Camps and schools want to show children how a robot arm learns a task, and full-size machines are too heavy, dear and forceful for that. They need a desktop servo robot arm with a gripper. It hangs like a human right arm from the shoulder of a small lit torso and has five driven joints besides the jaw. Pupils guide it by hand or jog it from a phone, store positions, and let it play tic-tac-toe by moving pieces on a nine-place tray that comes with it. The phone needs a view of the tray and of the hand. An adult must be able to cut the drive power at once.

The arm works indoors on a dry bench and may be bolted down with M5 bolts. It is sold built or as a kit, so it must go together with hand tools. The maker is a small firm in teaching kits. It has no money for moulds or dies, and one person assembles. It is a middle-priced product: cost matters, but so does its look.

| Target | Value |
|---|---|
| Yearly volume | 200 |
| Payload at full reach | 50 g |
| Reach, first joint's axis to fingertips | at least 320 mm |
| Game pieces | 20 mm wide, all nine places reachable |
| Tray | at most 100 mm square |
| Height, arm hanging at rest | at most 260 mm |
| Base with its fittings, supply unplugged | at most 120 x 120 mm |
| Mass with tray | at most 1 kg |
| Grip force at the pads | at most 15 N |
| Supply | 12 V, 150 W desktop adapter with an XT30 plug |

## Design

**What the arm weighs on itself**

The payload is small. 50 g at 365 mm is only 0.18 N m, so most of the torque goes into carrying the arm. I estimate forearm and hand at 180 g, the upper link at 120 g and the roll head at 86 g. With the arm stretched level, the forearm and hand act about 0.29 m from the shoulder and give 0.51 N m. The upper link adds 0.13 and the roll head 0.04, so the shoulder needs about 0.86 N m.

I could keep the motors in the torso and drive the outer joints by belts. The jaw's 63 g servo alone costs about 0.14 N m at the upper hinge. But belts would have to cross several joints that turn about different axes, and a child would have to tension them. I put a serial bus servo directly on each joint. Each has its own encoder, so nothing needs homing and positions set by hand can be read.

**Six servos in three sizes**

Pitch, swing, roll and jaw use a 45.2 x 24.7 x 32 mm servo with 2.94 N m at stall. I rate it at a third of that, 0.98 N m, which covers the 0.86.

The same case will not go into the forearm. Its section has a diagonal of 40.4 mm, and the shell is 36.6 mm inside. The elbow therefore gets a slim servo, 34 x 20 x 23 mm, rated at 0.46 N m. It needs 0.16 for the forearm and hand and 0.085 for the payload, 0.25 in all.

The upper hinge gets a low-profile servo, 40 x 20 x 26 mm, rated at 0.59 N m. With the arm lifted sideways, the payload gives 0.14, forearm and hand 0.36 and the link 0.05: 0.55 N m. My masses are no better than that margin, so I count none. The large servo would cure it, but its socket would grow from 24 x 30 to about 29 x 36 mm. I keep the slender joint for now, because work over the tray asks far less than a level arm, but the 50 g at full reach stays open.

**Getting the hand over the tray**

The shoulder axis lies 211 mm above the table. A straight upper link would put the elbow 63 mm up, directly under the shoulder, with a forearm 39 mm thick still to swing there. I crank the link forward by 37° just under the hinge. The elbow then sits 83 mm up and about 59 mm ahead, nearer the tray. I also toe it out by 12°.

The back row needs a tightly folded elbow, about 103° by my estimate. I allow 105°. For that, the forearm shell is cut back on top and the upper shell's lower end is set back by 2.5 mm.

The jaw has one moving thumb against a fixed finger. Their pads are parallel on a 20 mm piece, the size that matters. The tray is 83 mm square with pockets of 22.3 mm, which leaves a piece about 1.2 mm a side.

**A torso that only glows**

The torso could carry the shoulder servo, but the load would then cross a seam between two thin resin halves. Instead, a printed PETG spine stands inside and holds the servo, the controller and the lamp board. The halves are 2 mm translucent covers with no work to do but spread the light.

The spine stands on a 17 x 12 mm aluminium tube, which also brings the wires up. A stalled shoulder puts 2.94 N m on it. That is about 10 MPa across the section where the tube is tapped for the screw that sets its angle, and less elsewhere. Slit clamps at both ends take up the play.

The base cannot stand free. About 300 g hangs 73 mm outside its edge, which makes 0.21 N m, and a stand of about 340 g acting at 52 mm resists with 0.17. It has six holes of 5.5 mm for the bench bolts.

**Making 200 a year**

Moulds are ruled out, so shapes that carry load or guide leads are printed in PETG, and smooth visible covers in resin. The hinge servo's socket is sintered nylon. Brackets are 2 mm sheet, cut by laser and, but for the flat hinge cheek, bent. The cradle and elbow yoke are steel for stiffness; the U-bracket, hinge cheek, thumb carrier and bay cover are aluminium.

Swing, upper hinge and elbow are held on both sides. Opposite each horn, a turned acetal bush of 5.94 mm runs in a reamed 6 mm hole. Pitch, roll and jaw hang on their horns alone. This keeps the shoulder short, but it puts the bending into the servos' own bearings, and their play will show at the fingertips. If samples show more than the 1.2 mm beside a piece, those joints need an outer bearing too.

**Power, leads and stopping**

With every servo stalled and the jaw at its torque limit, the arm draws 3 x 2.7 + 1.8 + 1.5 + 0.6 A, and the wrist camera 0.1 A: 12.1 A. The adapter gives 12.5 A, which leaves 0.4 A for lamp, radio and shoulder camera. Five branches have a 3 A fuse each.

The stop toggle at the back holds the main transistor on, so opening it, or breaking its wire, cuts everything. The servos have no brakes, so the arm then sinks.

Flat leads loop behind the joints, and printed slits between the loops grip them. Inside the arm their plugs are threaded through slots of 12 x 5.6 mm. This hides them well, but changing a lead means opening the links.

A camera in a pod on the shoulder looks 65° down at the tray. A second one sits in a box on the wrist and looks along the hand.

**Putting it together**

The base takes its switch and post, then the spine is clamped on. The wires go down the post and are soldered in the open bay, which the cover then closes. Next come the boards and the pitch servo, lowered into the spine, then cradle, swing servo and roll head.

The upper link, with the hinge servo in it, is built over the forearm's lead, and its horn is screwed to the roll housing. The hinge cheek stays loose until it has found its place on the bush. Forearm, hand and thumb follow. The torso front, the shoulder block and the torso back go on last, so the controller can be reached by taking out four screws at the back.

**Check against the brief**

- Volume, 200: suited to printing and laser work; no moulds or dies.
- Payload, 50 g: to be tested. The upper hinge has no sure margin at full reach; unless weighed links and servo samples show one, it gets the large servo and socket, torque-limited to the present 1.8 A, because its full 2.7 A would bring the supply sum to 13.0 A. The two narrow servos' ratings are scaled from the large one's torque per volume and need samples.
- Reach: met, about 365 mm with the arm swung forward and stretched.
- Pieces and places: the pads suit 20 mm. Reaching the back row is to be tested, as only about 2° of elbow is spare.
- Tray: met, 83 mm.
- Height: met, 234 mm over the swing joint's screw heads.
- Base: met, 106 x 101 mm over the bay cover and the toggle.
- Mass: budget 830 g; to be weighed.
- Grip: missed. 0.5 N m at 49.5 mm is 10 N, but only while the firmware limit is set. At stall the jaw would give 59 N. Before release it must get a weaker servo, which stalls at no more than 15 N x 0.0495 m = 0.74 N m. Still to be worked out are which servo that is, the shape of the hand round its case, and its stall current in the supply sum. The model still has the large jaw servo and the hand fitted to it.
- Supply: 12.1 A of 12.5 A, again with the jaw limited; met if lamp, radio and shoulder camera, together with whatever the weaker jaw servo draws at stall beyond 0.6 A, stay within the other 0.4 A, still to be summed.
- Views of tray and hand: to be tested.
- Teaching and play: not shown. The push that the 345:1 gears need by hand must be measured, and the phone control, stored positions and game run on a sample.
- Cutting the power: the toggle does it, but not if the main transistor fails shorted, so a second must go in series. The arm then sinks, which stays open: its force on a hand must be measured, and a spring added at the shoulder if it can hurt.
- Building with hand tools: met. The inserts, the supply wires and the controller's sockets need a soldering iron, so for the kit the maker sets the inserts, solders the sockets and delivers the stand ready wired. That leaves the buyer only work for screwdrivers and hex keys.
- Cost: not costed; parts, print hours and assembly time must be priced before release.

design.py (build123d, millimetres) builds the pieces and their assembly, and ends with product, the parts list, where each made piece names the folder of its shop programs. Its other words: bodies: what moves as one, the first standing still; joins: how the copies of a body hold; joints: a tree, each at 0 in the pose drawn; cables: drawn only; order: each copy with the way it comes from, and how far; show: about six seconds of the product at work; stands: false if it is held, hung or bolted down; mounted: what a wall, door or bench holds; beside: lies by the product; yearly: how many are made in a year; spec: the ratings, loads, sizes and flows of such a product; drives: what moves each axis; tools: tool points with their payload. Part 1 of 3:

FILE: design.py
"""Desktop teaching arm: five joints and a jaw on six bus servos, hung from the shoulder of a lit torso."""
import functools
import math

from build123d import *


# ---------------------------------------------------------------- fits and fasteners
GAP = 0.2                       # a side, round a servo or tube in a printed pocket
SEAT = 0.1                      # a side, where screws draw a pocket's walls onto a servo
LEAD = 0.5                      # lead-in chamfer
EDGE = 0.3                      # broken edge of a turned piece
WALL, ARM_WALL, TORSO_WALL = 1.6, 1.2, 2   # covers, arm shells, torso
CLEAR = {2: 2.4, 2.2: 2.6, 2.5: 2.9, 3: 3.4, 4: 4.5}
PILOT = {2.2: 1.8}              # for thread-forming screws
HEAD_ROOM = {2: 4.6, 2.2: 4.8, 3: 6.2}
NUT_AF, NUT_H, WASHER_D, WASHER_T = 7, 3.2, 9, 0.8   # ISO 4032 and ISO 7089, M4
SUNK_HEAD = 2.24                # ISO 10642 head, in diameters
INSERT_D, INSERT_L = 4, 4       # M3 heat-set insert
TIP_ROOM = 3.5                  # under an insert, for the screw's tip
SHEET, BEND_R = 2, 2            # brackets and bay cover

# ---------------------------------------------------------------- servos: output along z, tail along x
BIG_HEAD, BIG_TAIL, BIG_W, BIG_H = 10.1, 35.1, 24.7, 32
BIG_SEAM = -7
BIG_HORN_D, BIG_FACE, BIG_PCD = 20, 18.5, 14
BIG_NEAR, BIG_FAR, BIG_ROW = 8.3, 29, 10        # M2 holes in both faces
BIG_END_HOLE = (9.5, 6.5)                       # M2 holes in the head end: y, z
BIG_SIDE_HOLE = (-7.5, 12)                      # M2 hole in one side: x, z
BIG_SOCKET = 11.5                               # two bus sockets in the tail
SLIM_HEAD, SLIM_TAIL, SLIM_W, SLIM_H = 10, 24, 20, 23
SLIM_NOSE_R, SLIM_SEAM = 6, 4                   # seams, from each face
SLIM_HORN_D, SLIM_FACE, SLIM_PCD = 14, 13, 10
SLIM_FAR, SLIM_ROW, SLIM_SOCKET = 22, 7, 3.2
LOW_TAIL, LOW_H, LOW_FAR = 30, 26, 26           # the hinge servo: as wide as the slim one, in the low-profile case 40 long
LOW_FACE = LOW_H / 2 + BIG_FACE - BIG_H / 2     # it takes the large horn
LOW_BACK = LOW_H / 2 + SLIM_FACE - SLIM_H / 2
HORN_T, SPLINE_D, HORN_PILOT = 3.5, 5.9, 1.2    # 25-tooth servo spline
CASE_TAP = 5.5
PLUG_W, PLUG_T, PLUG_L, PLUG_SUNK = 10, 4, 7, 2  # three-pole bus plug, 2.5 pitch
PLUG_GRIP = 0.04                                # its friction lock
PLUG_SLOT = (5.6, 12)                           # a slot that a plug is threaded through
SLIT, SLIT_DEPTH, SLIT_PITCH = 1.4, 5, 3.3      # strain relief: a flat lead 1.6 thick is pressed in edgewise
BUSH_D, BUSH_PLAY, BUSH_RIM_D, BUSH_RIM = 6, 0.06, 10, 1.6
END_PLAY = 0.4                                  # each side of a bracket's leg on its bush
BUSH_L = SHEET + 2 * END_PLAY
SPACER_D, SPACER_T = 18, BIG_FACE - BIG_H / 2 - END_PLAY
CAP_D, CAP_T = 8.6, 2.6

# ---------------------------------------------------------------- base and post
BASE_X, BASE_Y, BASE_Z, BASE_R = (-52, 52), (-53, 33), (0.6, 15), 5
COLLAR_D, COLLAR_TOP = 30, 40
BOLT_D = 5.5                                    # M5 bench bolts
BOLTS = [(x, y) for x in (-45, -28.5) for y in (-11, 18.5)] + [(0, -42), (44, -47)]
FOOT_D, FOOT_T = 10, 3
FEET = [(-43, -44), (31, -44), (-37, 4), (43, -20)]
BAY_X, BAY_Y, BAY_FLOOR = (18, 48.5), (-12, 30), 2.2
INLET_X, SWITCH_X, PANEL_Z = 23.5, 40.5, 8.5
XT30, XT30_NOSE, XT30_PITCH = (10.2, 5.2), (8.6, 3.8, 5), 5   # body, mating nose and poles of the XT30 supply plugs
XT30_GRIP, XT30_CUP = 7, 3.5                    # lengths of a plug's body and of its solder cups
XT30_PINS, XT30_PIN_HOLE = 13.2, 1.9            # the board header's two pins, behind its mouth
INLET_FLANGE, INLET_SCREW, INLET_SEAT = (20, 8, 2), 7.7, 7
SWITCH_D, SWITCH_L, SWITCH_PITCH = 6, 18, 4.5   # thread, depth and terminals
DUCT_W = 8                                      # from the bay to the post
COVER_T, COVER_R = SHEET, BEND_R
COVER_LEFT, COVER_Y, COVER_FOOT = 15.3, (-42.5, 33), 2
COVER_SCREW, KEYHOLE, KEYHOLE_D, KEYHOLE_MOUTH = (35, -23), (35, -38), 11, 7.5
POST_D, POST_BORE, POST_Z = 17, 12, (12, 106)   # bore and both ends
POST_PLAY = 0.1                                 # a push fit, which the clamp takes up
POST_PINS, POST_PIN_D = (19.5, 95), 3           # countersunk screws that clock it, in its near wall only
PIN_TURN, PIN_SEAT = 35, 14
CLAMP_H, CLAMP_SLIT, CLAMP_RELIEF = 16, 1.2, 1.6   # a jaw is cut free in each socket
CLAMP_X, CLAMP_Y, CLAMP_Z = (-7.7, 6), 14, 9.5  # faces of its lugs, and its M4 screw from the socket's axis and mouth

# ---------------------------------------------------------------- torso and what it hides
TORSO_HALF_DEPTH, TORSO_CREASE, TORSO_DOME_R = 27, 22.5, 330   # the back mirrors the front
TORSO_MIDDLE, TORSO_EDGE_R = 137, 2.8
# half outlines (x, z), at the seam and at the edge of each face
TORSO_SEAM = [(0, 198), (12, 197), (24, 192.5), (33, 184), (38, 171), (39.5, 154), (38.5, 130), (35.5, 105), (30, 89), (18, 80.5), (0, 78)]
TORSO_FACE = [(0, 192), (12, 191), (24, 187.5), (32.5, 181), (36, 169), (36.5, 153), (35.5, 130), (32.5, 105), (27.5, 92), (17, 85), (0, 82.5)]
SWEEP_R = 24.2                                  # hollow under the turning cradle
SPINE_FOOT, SPINE_WALL = 84, 2.5
SPINE_COLUMN, COLUMN_WALL = (26, 16), 3.4
SPINE_FLARE, SPINE_TOP = 162, 185.4
EAR_T, EAR_H, BOSS_D, BOSS_FLOOR = 4, 8, 7.6, 2
STANDOFF_D, STANDOFF_PILOT = 5.5, 7
SUPPLY_WINDOW = (12, 11)
SPINE_COMB_Z, SPINE_COMB_X = (179, 183), -6.6   # holds the four leads to the arm
EAR_PLACES = [(26.5, 107), (28.5, 172)]         # x, z of the torso's screws
RAIL_X, RAIL_W = 26.5, 6
BOARD_T = 1.6
BOARD_SIZE, BOARD_Y, BOARD_Z = (60, 50), 10.2, 137
BOARD_HOLES, BOARD_HOLE_D = [(s * RAIL_X, y) for s in (-1, 1) for y in (-21, 9)], 2.7
BUS_PITCH, BUS_SOCKET, BUS_DEPTH = 11.6, (8.3, 11.2, 5), 5   # five sockets along its top edge, and how far a plug goes in
BUS_PORTS = [((k - 2) * BUS_PITCH, BOARD_SIZE[1] / 2) for k in range(5)]   # pitch, swing, roll, hinge, forearm
PLUG_ROOM = 7                                   # free above the plugs, to draw them
BOARD_PORTS = {"power": (16, -BOARD_SIZE[1] / 2), "switch": (-13, -BOARD_SIZE[1] / 2),
               "camera": (RAIL_X, -3.5), "lamp": (RAIL_X, -12), "usb": (2.5, -20)}   # mouths of its other sockets
USB_WINDOW = (13, 7.5)                          # in the torso's back, for the 12.35 x 6.5 grip of a USB-C plug
LAMP_D, LAMP_Z, LAMP_Y, LAMP_SCREW = 34, 126.5, -11, 4.5
LAMP_RING_D, LAMP_PORT = 25, (-16, 0)

# ---------------------------------------------------------------- shoulder beam
BEAM_Z = 211
J1_FACE = -13                                   # x of the first horn
J1_X = J1_FACE + BIG_FACE
TAIL_GAP = 4                                    # between cradle and swing servo
J2_X = J1_FACE - SHEET - TAIL_GAP - BIG_TAIL
U_REACH, U_W, U_NOSE = 24, 27, 10
J3_X = J2_X - U_REACH - BIG_FACE
CRADLE_W, CRADLE_LEG, CRADLE_NOTCH = 27, 15.5, (7, 12)
BLOCK_X, BLOCK_FRONT, BLOCK_TOP = (-12.5, 23.5), -15.5, 226
GUIDE_T, GUIDE_X, GUIDE_COMB = 2.5, (-10.5, 31), (12, 18)   # lead guide on the swing servo's back, from its axis
GUIDE_SLITS, GUIDE_RETURN = [-1 - k * SLIT_PITCH for k in range(4)], 9   # z of the four leads, and of the swing servo's on its way back
BLOCK_BACK, BLOCK_BROW, BLOCK_SLOPE = 15.2, 22.5, (205, 215)
BLOCK_VENT, BLOCK_VENTS, BLOCK_VENT_Z = (3, 16), 5, 204   # slots in its back
POD_X, POD_FRONT, POD_Z = (12.5, 23.5), -27, (193.5, 213)
POD_HEEL, POD_BEVEL, POD_FOOT, POD_STEP = 195.6, 2.2, 196, 0.3
POD_CAMERA, POD_LENS, POD_LEAD_W = (8, 6, 8), (5, 2), 5
POD_TILT, POD_LENS_Y, POD_LENS_Z = 65, -22.6, 196.5   # it looks down at the tray through the pod's open underside
POD_WINDOW, POD_WALL = 6.2, 1.2
POD_SCREW_Z, POD_SEAT = 210.3, 1.3              # screwed from inside the block
POD_PIN, POD_PIN_D, POD_PIN_L = (14.2, 207.2), 2, 1.8
BLOCK_RECESS = (4.4, 6.2)                       # round the front screw
HOUSING_RIGHT, HOUSING_TOP, HOUSING_ARC, HOUSING_R, HOUSING_WALL = 4.3, 15, (-5, 13.4), 28, 2
HOUSING_BAR = (9.6, 13.6)
LUG_X, LUG_Z, LUG_T = (-15, 16), (-22, 14), 4
LUG_SEAT = 5                                    # under the heads of the hinge screws
COMB_T, COMB_X = 3, (1, -5, -5 - SLIT_PITCH)    # grips the roll, hinge and forearm leads

# ---------------------------------------------------------------- upper arm
J4_X, J4_Z = -125.3, 197.5
J4_Y = -BIG_HEAD + LOW_BACK
LUG_Y = (J4_Y + LOW_FACE + LUG_SEAT - LUG_T, J4_Y + LOW_FACE + LUG_SEAT)
CHEEK_HALF, CHEEK_RIGHT = 10.5, 38
SOCKET_TOP, SOCKET_FOOT, SOCKET_WALL = -14.4, -47, 1.8
SOCKET_SKIRT = -LOW_TAIL - 3                    # its front wall and floor run on inside the lid
SOCKET_LEAD = -LOW_TAIL - PLUG_SLOT[0] / 2      # z of the window in its back
SPIGOT_D, SPIGOT_BORE, SPIGOT_L = 17, 12.4, 26    # carries the arm's bending into the core
CRANK_AT, CRANK, TOE = (0, -2, -33), 37, -12    # the arm is cranked forward and toed out under the hinge
UPPER_L, UPPER_FULL = 80.4, 2.6
UPPER_ROWS = [(0, 21.3, 0), (-41, 20.1, 1), (-UPPER_L, 17.6, 2.5)]   # z, half width, y of the middle: the end is set back for the elbow's fold
LID_T, CORE_D, CORE_BORE = 1.2, 22, SPIGOT_D + GAP
CORE_PLUG = (-7, -20)                           # where its plug in the shell's mouth begins to taper, and ends
CORE_FOOT, CORE_WINDOW, WINDOW_R = 12, 16, 5    # solid end for the inserts, the lead's way out and its corners
SLEEVE_D, SLEEVE_LAP = 25, 5                    # the tube is thicker where that window opens it, and so far beyond
EAR_SCREW, EAR_OUT, EAR_SEAT = (9.5, -34.5), 20.5, 4   # y, z under the hinge
EAR_OUTLINE = [(-7, 0.5), (15, 0.5), (15, 9), (9, 15), (3.5, 15)]
BAND = (21, 17, 3.6)                            # the raised seat of the yoke
ELBOW_DROP, ELBOW_RANGE = 102, (-90, 105)       # bent to 105 degrees, the hand reaches the tray's back row
YOKE_R, YOKE_BACK, YOKE_SCREW = 8.5, 5, 6

# ---------------------------------------------------------------- forearm and hand: x from the elbow
FORE_D, FORE_X = 39, (2, 91)
FORE_CUT = (14, 10.5)                           # elbow cut-out: length, height above the axis
FORE_RELIEF = (18, 21.5)                        # its length on top, at the cheeks and the crest: cut back so that the elbow folds fully
LOOP_SLOT, LOOP_X = (8, 46), 39                 # underneath, for the elbow lead's loop; where the core grips that lead
FORE_FLAT, FORE_SOLE, FLAT_FROM = 13, 14.5, 77
VENT_X, VENT_Z = (61, 65), 14.5
FORE_CORE, POCKET_FROM, FRAME_SCREW = 22, 13, 6.5
HAND_DROP = 5                                   # the hand's middle lies under the forearm's axis
J6_X, J6_Y = 118, 11
FRAME_TOP, FRAME_WALL, SHELF_FROM = 31, 3, 70
FRAME_LEG, FRAME_LEG_TO = 2, 114
FRAME_GROOVE = (106.5, 111), (-14.5, -4)        # x, y of the shallow recess in its upper leg
BOX_X, BOX_HALF, BOX_Z, BOX_SKIRT = (67, 101), 15, (28, 40), (91, 22.5)
BOX_LENS, BOX_SCREW = (-10.5, 33), (95.5, 25.5)
CAMERA_X, CAMERA_W, CAMERA_T = (73, 97), 25, 1.2
CAMERA_SCREWS = [(76, -9), (76, 9)]
FINGER_H, ROOT_H = 19, 39.6
ROOT_X, ROOT_Y, ROOT_STEP = (106, 133), (-30.5, -11), 118.5
FINGER_STEP, FINGER_NOTCH = (150, -13.5), -18.5
PAD_R, PAD_ANGLE = (49.5, 56.5), -5.5           # the finger's pad, along a line from the jaw's axis
PAD_GAP = 20                                    # and this far beside it: the pads are parallel on a game piece
CARRIER_W, CARRIER_REACH, CARRIER_TAIL = 23, 22, 10.5
THUMB_H, THUMB_PAD, THUMB_TIP, THUMB_NOSE = 20, -16, 57.5, 2.5
THUMB_SCREWS = [(2, -5), (2, 5)]                # y, z

# ---------------------------------------------------------------- tray
TRAY, TRAY_H, TRAY_RIB, TRAY_FLOOR = 83, 10, 4, 1
TRAY_AT, TRAY_TURN = (-77.8, -130.7), 14

# ---------------------------------------------------------------- pose, and the frames that follow from it
HINGE_POSE, ELBOW_POSE = 2.5, 50
JAW_POSE = 33

X, Y, Z = Vector(1, 0, 0), Vector(0, 1, 0), Vector(0, 0, 1)


def frame(at, x_dir, z_dir):
    return Location(Plane(at, x_dir=x_dir, z_dir=z_dir))


def facing(at, way):
    """The place of a screw, insert or bush whose head looks along way."""
    return Location(Plane(at, z_dir=way))


CRANKED = Pos(*CRANK_AT) * Rot(X=-CRANK) * Rot(Z=TOE)
LINK = Pos(J4_X, J4_Y, J4_Z) * Rot(Y=HINGE_POSE)
UPPER = LINK * CRANKED
ELBOW = UPPER * Pos(Z=-ELBOW_DROP)
FORE = ELBOW * Rot(X=-ELBOW_POSE) * frame((0, 0, 0), -Z, -Y)
HAND = FORE * Pos(Z=-HAND_DROP)
JAW = HAND * Pos(J6_X, J6_Y) * Rot(Z=JAW_POSE)
S1 = frame((J1_X, 0, BEAM_Z), -Z, -X)
S2 = Pos(J2_X, 0, BEAM_Z)
S3 = frame((J3_X, 0, BEAM_Z), Y, X)
S4 = LINK * frame((0, 0, 0), -Z, Y)
S5 = FORE * frame((0, 0, 0), X, Y)
S6 = HAND * frame((J6_X, J6_Y, 0), -Y, Z)
HORN4 = frame((J4_X, J4_Y, J4_Z), -Z, Y)
HORN5 = ELBOW * frame((0, 0, 0), -Z, X)
BOARD = frame((0, BOARD_Y, BOARD_Z), -X, Y)
LAMP = frame((0, LAMP_Y, LAMP_Z), X, -Y)
INLET = frame((INLET_X, BASE_Y[1], PANEL_Z), X, Y)
CLAMPS = [frame((0, 0, COLLAR_TOP), -X, -Z), frame((0, 0, SPINE_FOOT), -X, Z)]
NUT_SEAT = frame((CLAMP_X[0] + NUT_H, CLAMP_Y, CLAMP_Z), Z, -X)
PINNING = Rot(Z=PIN_TURN)


# ---------------------------------------------------------------- features
def block(xs, ys, zs, mode=Mode.ADD, r=0, along=Axis.Z, at=Location()):
    """A block between three pairs of faces, its edges along one axis rounded."""
    lows, highs = zip(*(sorted(pair) for pair in (xs, ys, zs)))
    solid = Solid.make_box(*(b - a for a, b in zip(lows, highs)), Plane(lows))
    add(at * (solid.fillet(r, solid.edges().filter_by(along)) if r else solid), mode=mode)


def pocket(xs, ys, zs, **options):
    block(xs, ys, zs, Mode.SUBTRACT, **options)


def boss(start, way, d, length, mode=Mode.ADD, at=Location()):
    add(at * Solid.make_cylinder(d / 2, length, Plane(start, z_dir=way)), mode=mode)


def bore(start, way, d, depth, at=Location()):
    boss(start, way, d, depth, Mode.SUBTRACT, at)


def sink(start, way, d, rim, at=Location()):
    """A 90 degree countersink or lead-in, rim across, on a hole of d."""
    add(at * Solid.make_cone(rim / 2, d / 2, (rim - d) / 2, Plane(start, z_dir=way)), mode=Mode.SUBTRACT)


def sunk_hole(start, way, d, depth):
    """For a countersunk screw, whose cone leaves the piece no play on it."""
    bore(start, way, CLEAR[d], depth)
    sink(start, way, CLEAR[d], SUNK_HEAD * d)


def mouth(plane, width, height):
    """The lead-in of a rectangular pocket that opens along the plane's z."""
    outer, inner = (Wire.make_rect(width + 2 * c, height + 2 * c, plane.offset(c - LEAD)) for c in (LEAD, 0))
    add(Solid.make_loft([inner, outer], ruled=True), mode=Mode.SUBTRACT)


def insert_hole(start, way, at=Location()):
    bore(start, way, INSERT_D, INSERT_L, at)
    bore(start, way, CLEAR[3], INSERT_L + TIP_ROOM, at)


def both(size):
    return -size, size


def about(middle, width):
    return middle - width / 2, middle + width / 2


def circle_of(pcd, count=4):
    return [(pcd / 2 * math.cos(2 * math.pi * k / count), pcd / 2 * math.sin(2 * math.pi * k / count)) for k in range(count)]


def polar(r, angle, centre=(0, 0)):
    return centre[0] + r * math.cos(math.radians(angle)), centre[1] + r * math.sin(math.radians(angle))


def corners(sketch, *points):
    return [sketch.vertices().sort_by_distance((*p, 0))[0] for p in points]


def hexagon(flats):
    with BuildSketch(mode=Mode.PRIVATE) as sketch:
        RegularPolygon(flats / 2, 6, major_radius=False)
    return sketch.sketch


def oval(half, z, y=0):
    """The full oval section of the upper arm."""
    turns = [2 * math.pi * k / 24 for k in range(24)]
    radii = [half / (abs(math.cos(t)) ** UPPER_FULL + abs(math.sin(t)) ** UPPER_FULL) ** (1 / UPPER_FULL) for t in turns]
    points = [(r * math.sin(t), y + r * math.cos(t), z) for r, t in zip(radii, turns)]
    return Face(Wire([Edge.make_spline(points, periodic=True)]))


# ---------------------------------------------------------------- bought parts
def plug_seat(depth, z):
    pocket(depth, both(PLUG_W / 2), about(z, PLUG_T - PLUG_GRIP))
    pocket(depth, (PLUG_W / 2, PLUG_W / 2 + 0.6), (z - 1.5, z))      # key


def bus_sockets(tail, offset):
    for z in both(offset):
        plug_seat((tail - PLUG_L - PLUG_SUNK, tail), z)


def horn_seat(horn_d, face, case_h):
    bore((0, 0, case_h / 2), -Z, horn_d + 0.6, case_h / 2 - face + HORN_T + 0.1)
    bore((0, 0, case_h / 2), -Z, SPLINE_D + 0.06, case_h / 2 + 2)


def make_large_servo():
    with BuildPart() as part:
        with BuildSketch() as plan:
            with Locations(((BIG_TAIL - BIG_HEAD) / 2, 0)):
                Rectangle(BIG_HEAD + BIG_TAIL, BIG_W)
            chamfer(plan.vertices(), 1.2)
        extrude(amount=BIG_H / 2, both=True)
        chamfer(part.edges().filter_by(Plane.XY), 0.4)
        with BuildSketch(Plane.XY.offset(BIG_SEAM)):
            add(offset(plan.sketch_local, 1, mode=Mode.PRIVATE))
            add(offset(plan.sketch_local, -0.4, mode=Mode.PRIVATE), mode=Mode.SUBTRACT)
        extrude(amount=0.25, both=True, mode=Mode.SUBTRACT)
        horn_seat(BIG_HORN_D, BIG_FACE, BIG_H)
        for start, way, d in large_servo_holes():
            bore(start, way, d, CASE_TAP)
        bus_sockets(BIG_TAIL, BIG_SOCKET)
    return part.part


def large_servo_holes():
    faces = [((x, y, s * BIG_H / 2), -s * Z, 2) for x in (BIG_NEAR, BIG_FAR) for y in both(BIG_ROW) for s in both(1)]
    ends = [((-BIG_HEAD, y, BIG_END_HOLE[1]), X, 2) for y in both(BIG_END_HOLE[0])]
    sides = [((BIG_SIDE_HOLE[0], BIG_W / 2, BIG_SIDE_HOLE[1]), -Y, 2)]
    return faces + ends + sides + [((0, 0, -BIG_H / 2), Z, 3)]


def narrow_servo_holes(high, far, back):
    faces = [((far, y, s * high / 2), -s * Z, 2) for y in both(SLIM_ROW) for s in both(1)]
    return faces + [((0, 0, END_PLAY - back), Z, 3)]


def narrow_servo(tail, high, far, back, horn_d, face):
    with BuildPart() as part:
        with BuildSketch() as plan:
            with Locations(((tail - SLIM_HEAD) / 2, 0)):
                Rectangle(SLIM_HEAD + tail, SLIM_W)
            fillet(plan.vertices().group_by(Axis.X)[0], SLIM_NOSE_R)
            fillet(plan.vertices().group_by(Axis.X)[-1], 1)
        extrude(amount=high / 2, both=True)
        chamfer(part.edges().filter_by(Plane.XY), 0.4)
        with BuildSketch(*(Plane.XY.offset(z) for z in both(high / 2 - SLIM_SEAM))):
            add(offset(plan.sketch_local, 1, mode=Mode.PRIVATE))
            add(offset(plan.sketch_local, -0.3, mode=Mode.PRIVATE), mode=Mode.SUBTRACT)
        extrude(amount=0.2, both=True, mode=Mode.SUBTRACT)
        boss((0, 0, 0), -Z, BUSH_RIM_D, back - END_PLAY)
        horn_seat(horn_d, face, high)
        for start, way, d in narrow_servo_holes(high, far, back):
            bore(start, way, d, CASE_TAP)
        bus_sockets(tail, SLIM_SOCKET)
    return part.part


def make_slim_servo():
    return narrow_servo(SLIM_TAIL, SLIM_H, SLIM_FAR, SLIM_FACE, SLIM_HORN_D, SLIM_FACE)


def make_hinge_servo():
    return narrow_servo(LOW_TAIL, LOW_H, LOW_FAR, LOW_BACK, BIG_HORN_D, LOW_FACE)


def make_horn(d, face, pcd, screw, pilot=0):
    """A servo's output: the splined shaft with its horn disc."""
    with BuildPart() as part:
        boss((0, 0, face), -Z, d, HORN_T)
        chamfer(part.edges().group_by(Axis.Z)[-1], EDGE)
        boss((0, 0, -1.9), Z, SPLINE_D, face + 1.9 + pilot)
        for x, y in circle_of(pcd):
            bore((x, y, face), -Z, screw, HORN_T)
        if pilot:
            bore((0, 0, face + pilot), -Z, 3, 7)
    return part.part


def make_bus_plug():
    with BuildPart() as part:
        block((-PLUG_L, 0), both(PLUG_W / 2), both(PLUG_T / 2))
        block((-PLUG_L, 0), (PLUG_W / 2, PLUG_W / 2 + 0.5), (-1.4, -0.1))
        chamfer(part.faces().sort_by(Axis.X)[0].edges().filter_by(Axis.Y).group_by(SortBy.LENGTH)[-1], 0.4)
    return part.part


def make_bus_socket():
    """Side entry; origin in its mouth."""
    deep, wide, high = BUS_SOCKET
    with BuildPart() as part:
        block((-deep, 0), both(wide / 2), both(high / 2))
        plug_seat((-BUS_DEPTH, 0), 0)
    return part.part


def make_supply_socket():
    """XT30, side entry; origin in its mouth."""
    wide, high, deep = XT30_NOSE
    with BuildPart() as part:
        block((-2 * XT30_GRIP, 0), both(XT30[0] / 2), both(XT30[1] / 2))
        pocket((-deep, 0), both(wide / 2), both((high - PLUG_GRIP) / 2))
    return part.part


def make_supply_plug():
    """XT30; origin at its shoulder."""
    wide, high, deep = XT30_NOSE
    with BuildPart() as part:
        block((0, XT30_GRIP), both(XT30[0] / 2), both(XT30[1] / 2), r=1, along=Axis.X)
        block((-deep, 0), both(wide / 2), both(high / 2), r=0.5, along=Axis.X)
        for y in both(XT30_PITCH / 2):
            boss((XT30_GRIP, y, 0), X, 2.6, XT30_CUP)
    return part.part


def make_pan_screw(d, length):
    """ISO 7045, or a pan-head thread-forming screw with its point."""
    head_d, head_h = {2: (4, 1.6), 2.2: (4.2, 1.8), 2.5: (5, 2.1), 3: (5.6, 2.4), 4: (8, 3.1)}[d]
    point, tip = (0.8 * d, 0.1 * d) if d in PILOT else (0.12 * d, 0.38 * d)
    with BuildPart() as part:
        with BuildSketch(Plane.XZ):
            with BuildLine():
                Polyline((0.28 * head_d, head_h), (0, head_h), (0, -length), (tip, -length), (d / 2, point - length), (d / 2, 0), (head_d / 2, 0), (head_d / 2, 0.45 * head_h))
                RadiusArc((head_d / 2, 0.45 * head_h), (0.28 * head_d, head_h), -0.35 * head_d)
            make_face()
        revolve(axis=Axis.Z)
        for turn in (0, 90):
            pocket(both(0.26 * head_d), both(0.06 * head_d), (0.4 * head_h, head_h), at=Rot(Z=turn))
    return part.part


def make_sunk_screw(d, length):
    """ISO 10642."""
    rim = SUNK_HEAD * d / 2
    with BuildPart() as part:
        with BuildSketch(Plane.XZ):
            Polygon((0, 0), (0, -length), (0.4 * d, -length), (d / 2, 0.1 * d - length), (d / 2, d / 2 - rim), (rim, 0), align=None)
        revolve(axis=Axis.Z)
        with BuildSketch():
            RegularPolygon(d / 3, 6, major_radius=False)
        extrude(amount=-0.4 * d, mode=Mode.SUBTRACT)
    return part.part


def make_insert():
    with BuildPart() as part:
        boss((0, 0, 0), -Z, INSERT_D, INSERT_L)
        bore((0, 0, 0), -Z, 3, INSERT_L)
    return part.part


def make_foot():
    with BuildPart() as part:
        Cone(0.42 * FOOT_D, FOOT_D / 2, FOOT_T, align=(Align.CENTER, Align.CENTER, Align.MAX))
    return part.part


def make_power_socket():
    """XT30, with a flange for the panel."""
    wide, high, thick = INLET_FLANGE
    with BuildPart() as part:
        block(both(wide / 2), both(high / 2), (0, thick), r=2)
        block(both(XT30[0] / 2), both(XT30[1] / 2), (-XT30_GRIP, 0))
        pocket(both(XT30_NOSE[0] / 2), both(XT30_NOSE[1] / 2), (thick - XT30_NOSE[2], thick), r=0.5)
        for s in both(1):
            boss((s * XT30_PITCH / 2, 0, 1), -Z, 2, 1 + XT30_GRIP + XT30_CUP)
            bore((s * INLET_SCREW, 0, 0), Z, CLEAR[2.2], thick)
    return part.part


def make_nut(d, flats, high):
    with BuildPart() as part:
        extrude(hexagon(flats), high)
        Hole(d / 2)
    return part.part


def make_clamp_washer():
    with BuildPart() as part:
        boss((0, 0, 0), Z, WASHER_D, WASHER_T)
        Hole(4.3 / 2)
    return part.part


def make_stop_switch():
    with BuildPart() as part:
        block(both(6.5), both(4), (-13, -3))
        for x in (0, *both(SWITCH_PITCH)):
            block(about(x, 1), both(0.4), (-SWITCH_L, -13))
        boss((0, 0, -3), Z, SWITCH_D, 8)
        boss((0, 0, 4), Z, 3, 10.5)
    return part.part


def make_pod_camera():
    """Origin on the lens, which looks along -y."""
    wide, deep, high = POD_CAMERA
    with BuildPart() as part:
        block(both(wide / 2), (POD_LENS[1], POD_LENS[1] + deep), both(high / 2))
        boss((0, 0, 0), Y, *POD_LENS)
    return part.part


def make_wrist_camera():
    """A radio camera: board, screened chips, lens head, and its socket underneath."""
    deck = FRAME_TOP
    with BuildPart() as part:
        block(CAMERA_X, both(CAMERA_W / 2), (deck, deck + CAMERA_T), r=1.5)
        block((CAMERA_X[0] + 7, CAMERA_X[1] - 2), (-5, 11), (deck, deck + 4.2))
        block((CAMERA_X[1] - 8, CAMERA_X[1]), (BOX_LENS[0] - 2.5, BOX_LENS[0] + 4), (deck, BOX_LENS[1] + 3))
        boss((CAMERA_X[1], *BOX_LENS), X, 3.8, BOX_X[1] - WALL - GAP - CAMERA_X[1])
        bore((CAMERA_X[1] + 1.5, *BOX_LENS), X, 1.8, 2)
        block((CAMERA_X[1] - 3, CAMERA_X[1]), both(3), (deck - 3, deck))
        for x, y in CAMERA_SCREWS:
            bore((x, y, deck), Z, CLEAR[2.2], CAMERA_T)
    return part.part


# ---------------------------------------------------------------- turned parts
def make_idler_bush():
    """Screwed to a servo's back; the bracket runs on its shank."""
    shank = (BUSH_D - BUSH_PLAY) / 2
    with BuildPart() as part:
        with BuildSketch(Plane.XZ) as section:
            Polygon((CLEAR[3] / 2, -BUSH_L), (shank, -BUSH_L), (shank, 0), (BUSH_RIM_D / 2, 0), (BUSH_RIM_D / 2, BUSH_RIM),
                    (SUNK_HEAD * 3 / 2, BUSH_RIM), (CLEAR[3] / 2, BUSH_RIM - (SUNK_HEAD * 3 - CLEAR[3]) / 2), align=None)
            chamfer(corners(section, (shank, -BUSH_L), (BUSH_RIM_D / 2, BUSH_RIM)), EDGE)
        revolve(axis=Axis.Z)
    return part.part


def make_washer(d, thickness):
    with BuildPart() as part:
        Cylinder(d / 2, thickness, align=(Align.CENTER, Align.CENTER, Align.MIN))
        chamfer(part.edges().group_by(Axis.Z)[-1], EDGE)
        Hole(CLEAR[3] / 2)
    return part.part


def make_idler_spacer():
    return make_washer(SPACER_D, SPACER_T)


def make_horn_cap():
    return make_washer(CAP_D, CAP_T)


# ---------------------------------------------------------------- base and post
def post_socket(at, depth, lug_to, pin_z):
    """The seat of the post, from its mouth along z: a slit clamp that an M4 screw draws shut, and a countersunk screw that clocks the post"""
    (nut_face, head_face), lug = CLAMP_X, WASHER_D / 2 + 0.5
    reach = CLAMP_Y + lug
    block(CLAMP_X, (0, reach), (CLAMP_Z - lug, lug_to), r=2, at=at)
    bore((0, 0, 0), Z, POST_D + POST_PLAY, depth, at)
    sink((0, 0, 0), Z, POST_D + POST_PLAY, POST_D + POST_PLAY + 2 * LEAD, at)
    pocket(both(CLAMP_SLIT / 2), (0, reach), (0, CLAMP_H), at=at)
    pocket((-CLAMP_SLIT / 2, COLLAR_D), (-2, reach), (CLAMP_H, CLAMP_H + CLAMP_RELIEF), at=at)
    bore((nut_face, CLAMP_Y, CLAMP_Z), X, CLEAR[4], head_face - nut_face, at)
    bore((head_face, CLAMP_Y, CLAMP_Z), X, WASHER_D + 2 * GAP, COLLAR_D / 2, at)
    extrude(at * NUT_SEAT * hexagon(NUT_AF + 2 * SEAT), COLLAR_D / 2, mode=Mode.SUBTRACT)
    start, inward = PINNING * Pos(PIN_SEAT, 0, pin_z), Vector(*polar(-1, PIN_TURN))
    sunk_hole(start.position, inward, POST_PIN_D, PIN_SEAT - POST_BORE / 2)
    bore(start.position, -inward, SUNK_HEAD * POST_PIN_D + GAP, COLLAR_D / 2 - PIN_SEAT)


def make_base():
    with BuildPart() as part:
        block(BASE_X, BASE_Y, BASE_Z, r=BASE_R)
        fillet(part.edges().group_by(Axis.Z)[-1], BEND_R)
        chamfer(part.edges().group_by(Axis.Z)[0], 0.4)
        boss((0, 0, BASE_Z[1]), Z, COLLAR_D, COLLAR_TOP - BASE_Z[1])
        fillet(part.edges().group_by(Axis.Z)[-1], 2.5)
        post_socket(CLAMPS[0], COLLAR_TOP - POST_Z[0], COLLAR_TOP - BASE_Z[1], POST_PINS[0])
        for x, y in BOLTS:
            bore((x, y, BASE_Z[1]), -Z, BOLT_D, BASE_Z[1])
            sink((x, y, BASE_Z[1]), -Z, BOLT_D, BOLT_D + 0.8)
        for x, y in FEET:
            bore((x, y, FOOT_T), -Z, FOOT_D + 2 * GAP, FOOT_T)
        # wiring bay, and the duct from it into the post
        pocket(BAY_X, BAY_Y, (BAY_FLOOR, BASE_Z[1]), r=1.5)
        bore((0, 0, BAY_FLOOR), Z, POST_BORE, POST_Z[0])
        pocket((0, BAY_X[0]), both(DUCT_W / 2), (BAY_FLOOR, POST_Z[0] - 2))
        bore((SWITCH_X, BAY_Y[1], PANEL_Z), Y, SWITCH_D + GAP, BASE_Y[1] - BAY_Y[1])
        block((BAY_X[0], INLET_X + INLET_FLANGE[0] / 2), (BASE_Y[1] - INLET_SEAT, BAY_Y[1]), (BAY_FLOOR, BASE_Z[1]))
        pocket(both(XT30[0] / 2 + GAP), both(XT30[1] / 2 + GAP), (-INLET_SEAT, 0), at=INLET)
        for x in both(INLET_SCREW):
            bore((x, 0, 0), -Z, PILOT[2.2], INLET_SEAT - 1, INLET)
        insert_hole((*COVER_SCREW, BASE_Z[1]), -Z)
    return part.part


def bent_section(plane, outline, thickness, radius):
    """The section of a bent strip: outline is its outer face, running with the metal on its left."""
    with BuildSketch(plane) as section:
        points = [Vector(p) for p in outline]
        sides = [Z.cross((b - a).normalized()) * thickness for a, b in zip(points, points[1:])]
        inner = [points[0] + sides[0], *(p + a + b for p, a, b in zip(points[1:], sides, sides[1:])), points[-1] + sides[-1]]
        Polygon(*[(p.X, p.Y) for p in points + inner[::-1]], align=None)
        fillet(corners(section, *outline[1:-1]), radius + thickness)
        fillet(corners(section, *[(p.X, p.Y) for p in inner[1:-1]]), radius)
    return section.sketch


def cover_plan(right):
    """The cover seen from above, as far as right."""
    with BuildSketch() as plan:
        with Locations((COVER_LEFT, COVER_Y[0])):
            Rectangle(right - COVER_LEFT, COVER_Y[1] - COVER_Y[0], align=Align.MIN)
        fillet(plan.vertices().group_by(Axis.X)[0], 2)
        with Locations(KEYHOLE):
            Circle(KEYHOLE_D / 2, mode=Mode.SUBTRACT)
            Rectangle(KEYHOLE_MOUTH, KEYHOLE_D, align=(Align.CENTER, Align.MAX), mode=Mode.SUBTRACT)
        fillet(corners(plan, *[(KEYHOLE[0] + x, COVER_Y[0]) for x in both(KEYHOLE_MOUTH / 2)]), 0.3)
    return plan.sketch


def make_bay_cover():
    right, top = BASE_X[1] + GAP + COVER_T, BASE_Z[1] + COVER_T
    with BuildPart() as part:
        extrude(bent_section(Plane.XZ, [(right, COVER_FOOT), (right, top), (COVER_LEFT, top)], COVER_T, COVER_R), 50, both=True)
        extrude(cover_plan(right + 1), top + 1, mode=Mode.INTERSECT)
        bore((*COVER_SCREW, top), -Z, CLEAR[3], COVER_T)
        sink((*COVER_SCREW, top), -Z, CLEAR[3], SUNK_HEAD * 3)
    return part.part


def make_post():
    with BuildPart() as part:
        with BuildSketch():
            Circle(POST_D / 2)
            Circle(POST_BORE / 2, mode=Mode.SUBTRACT)
        extrude(amount=POST_Z[1] - POST_Z[0])
        for z in POST_PINS:
            bore((0, 0, z - POST_Z[0]), X, POST_PIN_D, POST_D, PINNING)
    return part.part


# ---------------------------------------------------------------- spine and torso
SERVO1_X = (J1_X - BIG_H / 2, J1_X + BIG_H / 2)
SERVO1_FOOT = BEAM_Z - BIG_TAIL
EARS = [(s * x, z) for s in both(1) for x, z in EAR_PLACES]
SPINE_BACK = BIG_W / 2 + GAP + SPINE_WALL
SPINE_SLITS = [SPINE_COMB_X + k * SLIT_PITCH for k in (3, 2, 1, 0)]
SPINE_COMB = (SPINE_SLITS[-1] - SLIT_PITCH, SPINE_SLITS[0] + SLIT_PITCH)


def make_spine():
    """Carries the first servo on the post, so that the torso bears no load"""
    wide, deep = SPINE_COLUMN
    head_x, head_y = BIG_H + 2 * (SEAT + SPINE_WALL), 2 * SPINE_BACK
    floor = SERVO1_FOOT - SPINE_WALL
    with BuildPart() as part:
        boss((0, 0, SPINE_FOOT), Z, COLLAR_D, POST_Z[1] + SPINE_WALL - SPINE_FOOT)
        block(both(wide / 2), both(deep / 2), (POST_Z[1], SPINE_FLARE), r=2)
        with BuildSketch(Plane.XY.offset(SPINE_FLARE)):
            RectangleRounded(wide, deep, 2)
        with BuildSketch(Plane((J1_X, 0, floor))) as head:
            RectangleRounded(head_x, head_y, 2)
        loft(ruled=True)
        extrude(head.sketch, SPINE_TOP - floor)
        pocket(both(head_x), (BOARD_Y + 1, head_y), (SPINE_FLARE, BOARD_Z + BOARD_SIZE[1] / 2 + PLUG_L - BUS_DEPTH + PLUG_ROOM))
        # a frame for the controller and the torso
        for x, z in EAR_PLACES:
            block(both(x + BOSS_D / 2), both(EAR_T / 2), about(z, EAR_H))
        for x in both(RAIL_X):
            block(about(x, RAIL_W), both(EAR_T / 2), [z for _, z in EAR_PLACES])
        for x, z in EARS:
            bore((x, EAR_T, z), -Y, CLEAR[2.2], 2 * EAR_T)
        for x, y in BOARD_HOLES:
            boss((x, 0, BOARD_Z + y), Y, STANDOFF_D, BOARD_Y)
            bore((x, BOARD_Y, BOARD_Z + y), -Y, PILOT[2.2], STANDOFF_PILOT)
        for x in both(LAMP_SCREW):
            boss((x, 0, LAMP_Z), -Y, STANDOFF_D, -LAMP_Y)
            bore((x, LAMP_Y, LAMP_Z), Y, PILOT[2.2], STANDOFF_PILOT)
        post_socket(CLAMPS[1], POST_Z[1] - SPINE_FOOT, CLAMP_H, POST_PINS[1])
        # the column is hollow, with a window for the supply wires
        pocket(both(wide / 2 - COLUMN_WALL), both(deep / 2 - COLUMN_WALL), (POST_Z[1] + SPINE_WALL, SPINE_FLARE - 2))
        bore((0, 0, POST_Z[1]), Z, POST_BORE, SPINE_WALL)
        pocket(both(SUPPLY_WINDOW[0] / 2), (0, COLLAR_D / 2), (POST_Z[1], POST_Z[1] + SUPPLY_WINDOW[1]))
        # servo pocket, its screws, and a slot under its plug
        pocket((SERVO1_X[0] - SEAT, SERVO1_X[1] + SEAT), both(BIG_W / 2 + GAP), (SERVO1_FOOT, SPINE_TOP))
        mouth(Plane((J1_X, 0, SPINE_TOP)), BIG_H + 2 * SEAT, BIG_W + 2 * GAP)
        for s in both(1):
            for y in both(BIG_ROW):
                sunk_hole((J1_X + s * head_x / 2, y, BEAM_Z - BIG_FAR), -s * X, 2, SPINE_WALL)
        pocket((J1_X + BIG_SOCKET - PLUG_SLOT[0] / 2, SERVO1_X[1]), (-PLUG_SLOT[1] / 2, head_y), (SPINE_FLARE + 3, SERVO1_FOOT))
        # comb for the leads to the arm
        block(SPINE_COMB, (SPINE_BACK, SPINE_BACK + SLIT_DEPTH), SPINE_COMB_Z)
        for x in SPINE_SLITS:
            pocket(about(x, SLIT), (SPINE_BACK, SPINE_BACK + SLIT_DEPTH), SPINE_COMB_Z)
    return part.part


def torso_section(y, inset):
    """The torso's outline at depth y, drawn in by inset."""
    blend = (y / TORSO_CREASE) ** 2
    half = [Vector(a) + (Vector(b) - Vector(a)) * blend for a, b in zip(TORSO_SEAM, TORSO_FACE)]
    ring = half + [Vector(-p.X, p.Y) for p in half[-2:0:-1]]
    ring = ring[len(half) - 1:] + ring[:len(half) - 1]
    normals = [Z.cross(((p - a).normalized() + (b - p).normalized()).normalized()) for a, p, b in zip(ring[-1:] + ring, ring, ring[1:] + ring)]
    points = [((p - n * inset).X, y, (p - n * inset).Y) for p, n in zip(ring, normals)]
    return Face(Wire([Edge.make_spline(points, periodic=True, parameters=torso_steps())]))


@functools.cache
def torso_steps():
    gaps = [math.dist(a, b) for a, b in zip(TORSO_SEAM, TORSO_SEAM[1:])]
    gaps = gaps[::-1] + gaps
    return [sum(gaps[:k]) for k in range(len(gaps) + 1)]


def torso_body(side, inset):
    """Half the torso, solid: lofted flanks under a pillowed face."""
    dome_r = TORSO_DOME_R - inset
    with BuildPart() as part:
        loft([torso_section(side * y, inset) for y in (-1 if inset else 0, 9, 18, TORSO_HALF_DEPTH + 1)])
        with Locations(frame((0, side * (TORSO_HALF_DEPTH - TORSO_DOME_R), TORSO_MIDDLE), -side * Y, Z)):
            Sphere(dome_r, mode=Mode.INTERSECT)
        face = part.faces().filter_by(GeomType.SPHERE)[0]
        fillet(face.edges(), TORSO_EDGE_R - inset)
        bore((J1_FACE + 0.5 + inset, 0, BEAM_Z), -X, 2 * (SWEEP_R + inset), 30)
    return part.part


def make_torso_half(side):
    """side -1 is the front, with the lip and the screw bosses; +1 is the back, with the wells for the screw heads and the ways for the leads and the USB plug"""
    outside, inside, bosses = torso_body(side, 0), torso_body(side, TORSO_WALL), torso_body(side, TORSO_WALL / 2)
    with BuildPart() as part:
        add(outside)
        add(inside, mode=Mode.SUBTRACT)
        for x, z in EARS:
            start = (x, side * EAR_T / 2, z)
            add(Solid.make_cylinder(BOSS_D / 2 if side > 0 else 3, TORSO_HALF_DEPTH, Plane(start, z_dir=side * Y)) & bosses)
            if side > 0:
                bore(start, Y, CLEAR[2.2], 3)
                bore((x, EAR_T / 2 + BOSS_FLOOR, z), Y, HEAD_ROOM[2.2], TORSO_HALF_DEPTH)
            else:
                bore(start, -Y, PILOT[2.2], 9)
        if side < 0:
            add(torso_lip())
        else:
            pocket(SPINE_COMB, (0, SPINE_BACK + SLIT_DEPTH + 0.5), (SPINE_TOP, BEAM_Z), r=1.5)
            pocket(*(about(c, w) for c, w in zip(BOARD_PORTS["usb"], USB_WINDOW)), (0, TORSO_HALF_DEPTH), r=2.5, at=BOARD)
        pocket((BLOCK_X[0] - 1, BLOCK_X[1] + 0.3), (BLOCK_FRONT - 0.3, BLOCK_BACK + 0.3), (SPINE_TOP - 2, BEAM_Z), r=1.5)
        bore((0, 0, SPINE_FOOT), -Z, POST_D + 0.6, 10)
    return part.part


def torso_lip():
    with BuildPart() as part:
        extrude(Pos(Y=-3) * torso_section(0, TORSO_WALL + 0.3), 4.5, dir=Y)
        extrude(Pos(Y=-3) * torso_section(0, TORSO_WALL / 2), 2.5, dir=Y)
        extrude(Pos(Y=-3) * torso_section(0, TORSO_WALL + 1.5), 5, dir=Y, mode=Mode.SUBTRACT)
        block(both(50), both(5), (SPINE_FOOT + 4, SERVO1_FOOT), Mode.INTERSECT)
    return part.part


def make_torso_front():
    return make_torso_half(-1)


def make_torso_back():
    return make_torso_half(1)


def make_controller():
    with BuildPart() as part:
        with BuildSketch():
            RectangleRounded(*BOARD_SIZE, 2)
            with Locations(*BOARD_HOLES):
                Circle(BOARD_HOLE_D / 2, mode=Mode.SUBTRACT)
            with Locations(BOARD_PORTS["power"]), Locations(*[(x, XT30_PINS) for x in both(XT30_PITCH / 2)]):
                Circle(XT30_PIN_HOLE / 2, mode=Mode.SUBTRACT)
        extrude(amount=BOARD_T)
    return part.part


def make_lamp_board():
    with BuildPart() as part:
        with BuildSketch():
            Circle(LAMP_D / 2)
            with Locations(*[(x, 0) for x in both(LAMP_SCREW)]):
                Circle(BOARD_HOLE_D / 2, mode=Mode.SUBTRACT)
        extrude(amount=BOARD_T)
    return part.part


# ---------------------------------------------------------------- shoulder
BLOCK_SCREW = (J1_X - BIG_SIDE_HOLE[1], BLOCK_FRONT + 1.7, BEAM_Z - BIG_SIDE_HOLE[0])
POD_MIDDLE = sum(POD_X) / 2
POD_SCREW = (POD_MIDDLE, BLOCK_FRONT + POD_SEAT, POD_SCREW_Z)
POD_EYE = Pos(POD_MIDDLE, POD_LENS_Y, POD_LENS_Z) * Rot(X=POD_TILT)

def make_shoulder_block():
    skirt = SPINE_TOP + 0.2
    with BuildPart() as part:
        with BuildSketch(Plane.YZ.offset(BLOCK_X[0])):
            Polygon((BLOCK_FRONT, skirt), (BLOCK_BACK, skirt), (BLOCK_BACK, BLOCK_SLOPE[0]), (BLOCK_BROW, BLOCK_SLOPE[1]), (BLOCK_BROW, BLOCK_TOP), (BLOCK_FRONT, BLOCK_TOP), align=None)
        extrude(amount=BLOCK_X[1] - BLOCK_X[0])
        fillet([e for e in part.edges() if e.center().Z > skirt + 1 and not (e.center().Y > 0 and e.center().Z < BLOCK_TOP - 1 and e in part.edges().filter_by(Axis.X))], 1.4)
        pocket((SERVO1_X[0] - GAP, SERVO1_X[1] + SEAT), (-BIG_W / 2 - SEAT, BIG_W / 2 + GAP), (skirt, BEAM_Z + BIG_HEAD + GAP))
        # arch over the horn
        bore((BLOCK_X[0], 0, BEAM_Z), X, BIG_HORN_D + 1, 2)
        pocket((BLOCK_X[0], SERVO1_X[0]), both(BIG_HORN_D / 2 + 0.5), (skirt, BEAM_Z))
        with BuildSketch(Plane.XZ):
            with Locations((J1_X, BLOCK_VENT_Z)):
                with GridLocations(2 * BLOCK_VENT[0], 0, BLOCK_VENTS, 1):
                    SlotOverall(BLOCK_VENT[1], BLOCK_VENT[0], rotation=90)
        extrude(amount=-BLOCK_BROW, mode=Mode.SUBTRACT)
        with BuildSketch(Plane.XZ.offset(-BLOCK_SCREW[1])):
            with Locations((BLOCK_SCREW[0], BLOCK_SCREW[2] - 0.8)):
                RectangleRounded(*BLOCK_RECESS, 1.2)
        extrude(amount=3, mode=Mode.SUBTRACT)
        bore(BLOCK_SCREW, Y, CLEAR[2], 3)
        bore(POD_SCREW, -Y, CLEAR[2.2], POD_SEAT)
        bore(POD_SCREW, Y, HEAD_ROOM[2.2], BLOCK_BROW - BLOCK_FRONT)      # on through the back, for the driver
        bore((POD_PIN[0], BLOCK_FRONT, POD_PIN[1]), Y, POD_PIN_D + GAP, POD_PIN_L + GAP)
        # groove for the camera's lead
        pocket(about(POD_MIDDLE, POD_LEAD_W), (BLOCK_FRONT, BLOCK_FRONT + 1.6), (skirt, POD_LENS_Z + POD_CAMERA[2] / 2))
    return part.part


def make_camera_pod():
    """A hood, closed in front: the camera slides in from the back, onto two ledges, and the shoulder block shuts it in."""
    wide, deep, high = (size + GAP for size in POD_CAMERA)
    near = POD_LENS[1] - GAP / 2
    low, nose, top = ((POD_EYE * Pos(0, y, z)).position for y, z in ((near, -high / 2), (near, high / 2), (near + deep, high / 2)))
    with BuildPart() as part:
        with BuildSketch(Plane.YZ.offset(POD_X[0])) as side:
            Polygon((POD_FRONT, POD_Z[0]), (BLOCK_FRONT, POD_HEEL), (BLOCK_FRONT, POD_Z[1]), (POD_FRONT, POD_Z[1]), align=None)
            chamfer(corners(side, (POD_FRONT, POD_Z[1])), 3)
        extrude(amount=POD_X[1] - POD_X[0])
        with BuildSketch(Plane.XZ) as front:
            with Locations((POD_MIDDLE, POD_Z[1])):
                Rectangle(POD_X[1] - POD_X[0], POD_Z[1] - POD_Z[0], align=(Align.CENTER, Align.MAX))
            chamfer(front.vertices().group_by(Axis.Y)[-1], POD_BEVEL)
        extrude(amount=-POD_FRONT, mode=Mode.INTERSECT)
        block(POD_X, (POD_FRONT, BLOCK_FRONT + 2), POD_Z, Mode.INTERSECT, r=1.2)
        pocket(POD_X, (POD_FRONT, POD_FRONT + POD_STEP), (POD_Z[0], POD_FOOT))
        boss((POD_PIN[0], BLOCK_FRONT, POD_PIN[1]), Y, POD_PIN_D, POD_PIN_L)
        bore((POD_MIDDLE, BLOCK_FRONT, POD_SCREW_Z), -Y, PILOT[2.2], 6)
        with BuildSketch(Plane.YZ.offset(POD_MIDDLE)):
            Polygon((low.Y, low.Z), (BLOCK_FRONT, low.Z), (BLOCK_FRONT, top.Z), (top.Y, top.Z), (nose.Y, nose.Z), align=None)
        extrude(amount=wide / 2, both=True, mode=Mode.SUBTRACT)
        pocket(about(POD_MIDDLE, POD_WINDOW), (POD_FRONT + POD_WALL, BLOCK_FRONT), (POD_Z[0], nose.Z))
    return part.part


def horn_holes(count=4):
    """Where a bracket meets a large horn: (x, y, diameter), the pilot first."""
    return [(0, 0, BUSH_D)] + [(x, y, CLEAR[2.5]) for x, y in circle_of(BIG_PCD) if count == 4 or abs(x) < 1]


CRADLE_SCREW, CRADLE_TOP = J2_X + BIG_FAR - J1_FACE, BIG_H / 2 + SEAT + SHEET


def cradle_plan(web):
    """One leg of the cradle, from its tip to web."""
    with BuildSketch() as plan:
        with Locations((-CRADLE_LEG, 0)):
            Rectangle(CRADLE_LEG + web, CRADLE_W, align=(Align.MIN, Align.CENTER))
            RectangleRounded(2 * CRADLE_NOTCH[0], CRADLE_NOTCH[1], 2, mode=Mode.SUBTRACT)
        fillet(plan.vertices().group_by(Axis.X)[0], 2)
    return plan.sketch


def make_cradle():
    """Origin on the first horn's face."""
    top = CRADLE_TOP
    with BuildPart() as part:
        extrude(bent_section(Plane.XZ, [(-CRADLE_LEG, -top), (0, -top), (0, top), (-CRADLE_LEG, top)], SHEET, BEND_R), CRADLE_W, both=True)
        extrude(cradle_plan(1), top + 1, both=True, mode=Mode.INTERSECT)
        for y, z, d in horn_holes():
            bore((0, y, z), -X, d, SHEET)
        for s in both(1):
            for y in both(BIG_ROW):
                sunk_hole((CRADLE_SCREW, y, s * top), -s * Z, 2, SHEET)
    return part.part


GUIDE_Y = BIG_W / 2 + GUIDE_T
GUIDE_SCREW = (BIG_SIDE_HOLE[0], GUIDE_Y, BIG_SIDE_HOLE[1])


def make_lead_guide():
    """Origin on the swing axis. Screwed to the swing servo's back, its end between the cradle's legs; its comb carries the leads clear of the steel and the torso"""
    (left, right), half = GUIDE_X, BIG_H / 2 - SEAT
    with BuildPart() as part:
        with BuildSketch(Plane.XZ.offset(-GUIDE_Y)) as plate:
            Polygon((left, half), (left, half - 8), (GUIDE_COMB[0] - 2, -half), (right, -half), (right, half), align=None)
            fillet(plate.vertices(), 1.5)
        extrude(amount=GUIDE_T)
        block(GUIDE_COMB, (GUIDE_Y, GUIDE_Y + SLIT_DEPTH), (GUIDE_SLITS[-1] - SLIT_PITCH, GUIDE_RETURN + SLIT_PITCH), r=1, along=Axis.Y)
        for z in (*GUIDE_SLITS, GUIDE_RETURN):
            pocket(GUIDE_COMB, (GUIDE_Y, GUIDE_Y + SLIT_DEPTH), about(z, SLIT))
        sunk_hole(GUIDE_SCREW, -Y, 2, GUIDE_T)
    return part.part


def u_plan(web):
    """One leg of the U-bracket, from web to its nose."""
    with BuildSketch() as plan:
        with Locations((web, 0)):
            Rectangle(U_NOSE - web, U_W, align=(Align.MIN, Align.CENTER))
        fillet(plan.vertices().group_by(Axis.X)[-1], 7)
    return plan.sketch


def make_u_bracket():
    """Origin on the swing axis."""
    top = BIG_FACE + SHEET
    with BuildPart() as part:
        extrude(bent_section(Plane.XZ, [(U_NOSE, top), (-U_REACH, top), (-U_REACH, -top), (U_NOSE, -top)], SHEET, BEND_R), U_W, both=True)
        extrude(u_plan(-U_REACH - 1), top + 1, both=True, mode=Mode.INTERSECT)
        for a, b, d in horn_holes():
            bore((a, b, top), -Z, d, SHEET)
            bore((-U_REACH, a, b), X, d, SHEET)
        bore((0, 0, -top), Z, BUSH_D, SHEET)
    return part.part


HOUSING_SCREWS = [(BIG_FAR, BIG_ROW), (BIG_FAR, -BIG_ROW), (BIG_NEAR, BIG_ROW)]
HINGE = (J4_X - J3_X, J4_Z - BEAM_Z)
COMB_Y = BIG_TAIL + GAP + HOUSING_WALL + 1.5


def make_roll_housing():
    """Origin in the middle of the roll servo. The lug behind takes the horn of the hinge servo."""
    front, back = -BIG_HEAD - SHEET - GAP, BIG_TAIL + GAP
    left, bottom = HOUSING_ARC[0] - HOUSING_R, HOUSING_ARC[1] - HOUSING_R
    roof, rear = BIG_W / 2 + GAP, -BIG_H / 2
    with BuildPart() as part:
        with BuildSketch(Plane.XZ.offset(HOUSING_WALL - front)):
            with BuildLine():
                Polyline((HOUSING_ARC[0], bottom), (HOUSING_RIGHT, bottom), (HOUSING_RIGHT, HOUSING_TOP), (left, HOUSING_TOP), (left, HOUSING_ARC[1]))
                RadiusArc((left, HOUSING_ARC[1]), (HOUSING_ARC[0], bottom), -HOUSING_R)
            make_face()
        extrude(amount=front - back - 2 * HOUSING_WALL)
        fillet(part.edges().group_by(Axis.Z)[-1], 1)
        pocket((left, HOUSING_RIGHT), (front, back), (bottom, roof))
        # the servo's seat, and the lug
        block((rear - HOUSING_WALL, HOUSING_RIGHT), (LUG_Y[0], back + HOUSING_WALL), (bottom, roof))
        block((rear - HOUSING_WALL, rear), (-BIG_HEAD + GAP, LUG_Y[0]), (4, roof))
        with BuildSketch(Plane.XZ.offset(-LUG_Y[1])) as lug:
            x0, x1, z0, z1 = *(HINGE[0] + x for x in LUG_X), *(HINGE[1] + z for z in LUG_Z)
            Polygon((x0, z0), (x1, z0), (x1, roof), (left + 2, roof), (x0, z1), align=None)
            fillet(corners(lug, (x0, z0), (x1, z0), (x0, z1)), 7)
        extrude(amount=LUG_Y[1] - LUG_Y[0])
        boss((HINGE[0], LUG_Y[0], HINGE[1]), -Y, BIG_HORN_D + 1, LUG_SEAT - LUG_T)
        pocket((rear, HOUSING_RIGHT), (0, back), both(roof))
        # strain relief: each lead is pressed into a slit
        block((rear, HOUSING_RIGHT), (back, COMB_Y + SLIT_DEPTH), (bottom, bottom + COMB_T))
        for x in COMB_X:
            pocket(about(x, SLIT), (COMB_Y, COMB_Y + SLIT_DEPTH), (bottom, bottom + COMB_T))
        # rib over the servo's horn end
        block((HOUSING_RIGHT, HOUSING_BAR[0]), (-3, back), (roof, HOUSING_TOP - 1.2))
        block(HOUSING_BAR, (-BIG_HEAD, back + HOUSING_WALL), (roof, HOUSING_TOP))
        for y, z in HOUSING_SCREWS:
            sunk_hole((rear - HOUSING_WALL, y, z), X, 2, HOUSING_WALL)
        # the horn's pilot centres the lug, and four cones clock it
        bore((HINGE[0], LUG_Y[1], HINGE[1]), -Y, SPLINE_D + GAP, LUG_SEAT)
        sink((HINGE[0], LUG_Y[1] - LUG_SEAT, HINGE[1]), Y, SPLINE_D + GAP, SPLINE_D + GAP + 2 * EDGE)
        for x, z in circle_of(BIG_PCD):
            sunk_hole((HINGE[0] + x, LUG_Y[1], HINGE[1] + z), -Y, 2.5, LUG_SEAT)
    return part.part


CHEEK_SCREWS = [(J3_X + BIG_END_HOLE[1] - J4_X, BEAM_Z + z - J4_Z) for z in both(BIG_END_HOLE[0])]


def cheek_plan():
    low, high = (BEAM_Z - J4_Z + z for z in both(BIG_W / 2))
    with BuildSketch() as plan:
        Polygon((-CHEEK_HALF, -CHEEK_HALF), (CHEEK_HALF, -CHEEK_HALF), (CHEEK_HALF, low), (CHEEK_RIGHT, low), (CHEEK_RIGHT, high), (3, high), (3, CHEEK_HALF), (-CHEEK_HALF, CHEEK_HALF), align=None)
        fillet(corners(plan, (-CHEEK_HALF, -CHEEK_HALF), (CHEEK_HALF, -CHEEK_HALF), (-CHEEK_HALF, CHEEK_HALF)), 5)
        fillet(corners(plan, (CHEEK_HALF, low), (CHEEK_RIGHT, low), (CHEEK_RIGHT, high), (3, high), (3, CHEEK_HALF)), 1.5)
        with Locations(*CHEEK_SCREWS):
            Circle(CLEAR[2] / 2, mode=Mode.SUBTRACT)
    return plan.sketch


def make_hinge_cheek():
    """Origin on the hinge's axis."""
    with BuildPart() as part:
        extrude(cheek_plan(), SHEET)
        Hole(BUSH_D / 2)
    return part.part


# ---------------------------------------------------------------- upper arm
SOCKET_X, SOCKET_Y = SLIM_W / 2 + GAP + SOCKET_WALL, LOW_H / 2 + GAP + SOCKET_WALL
ELBOW_LEAD_Y = (CORE_D + SLIT_DEPTH) / 2
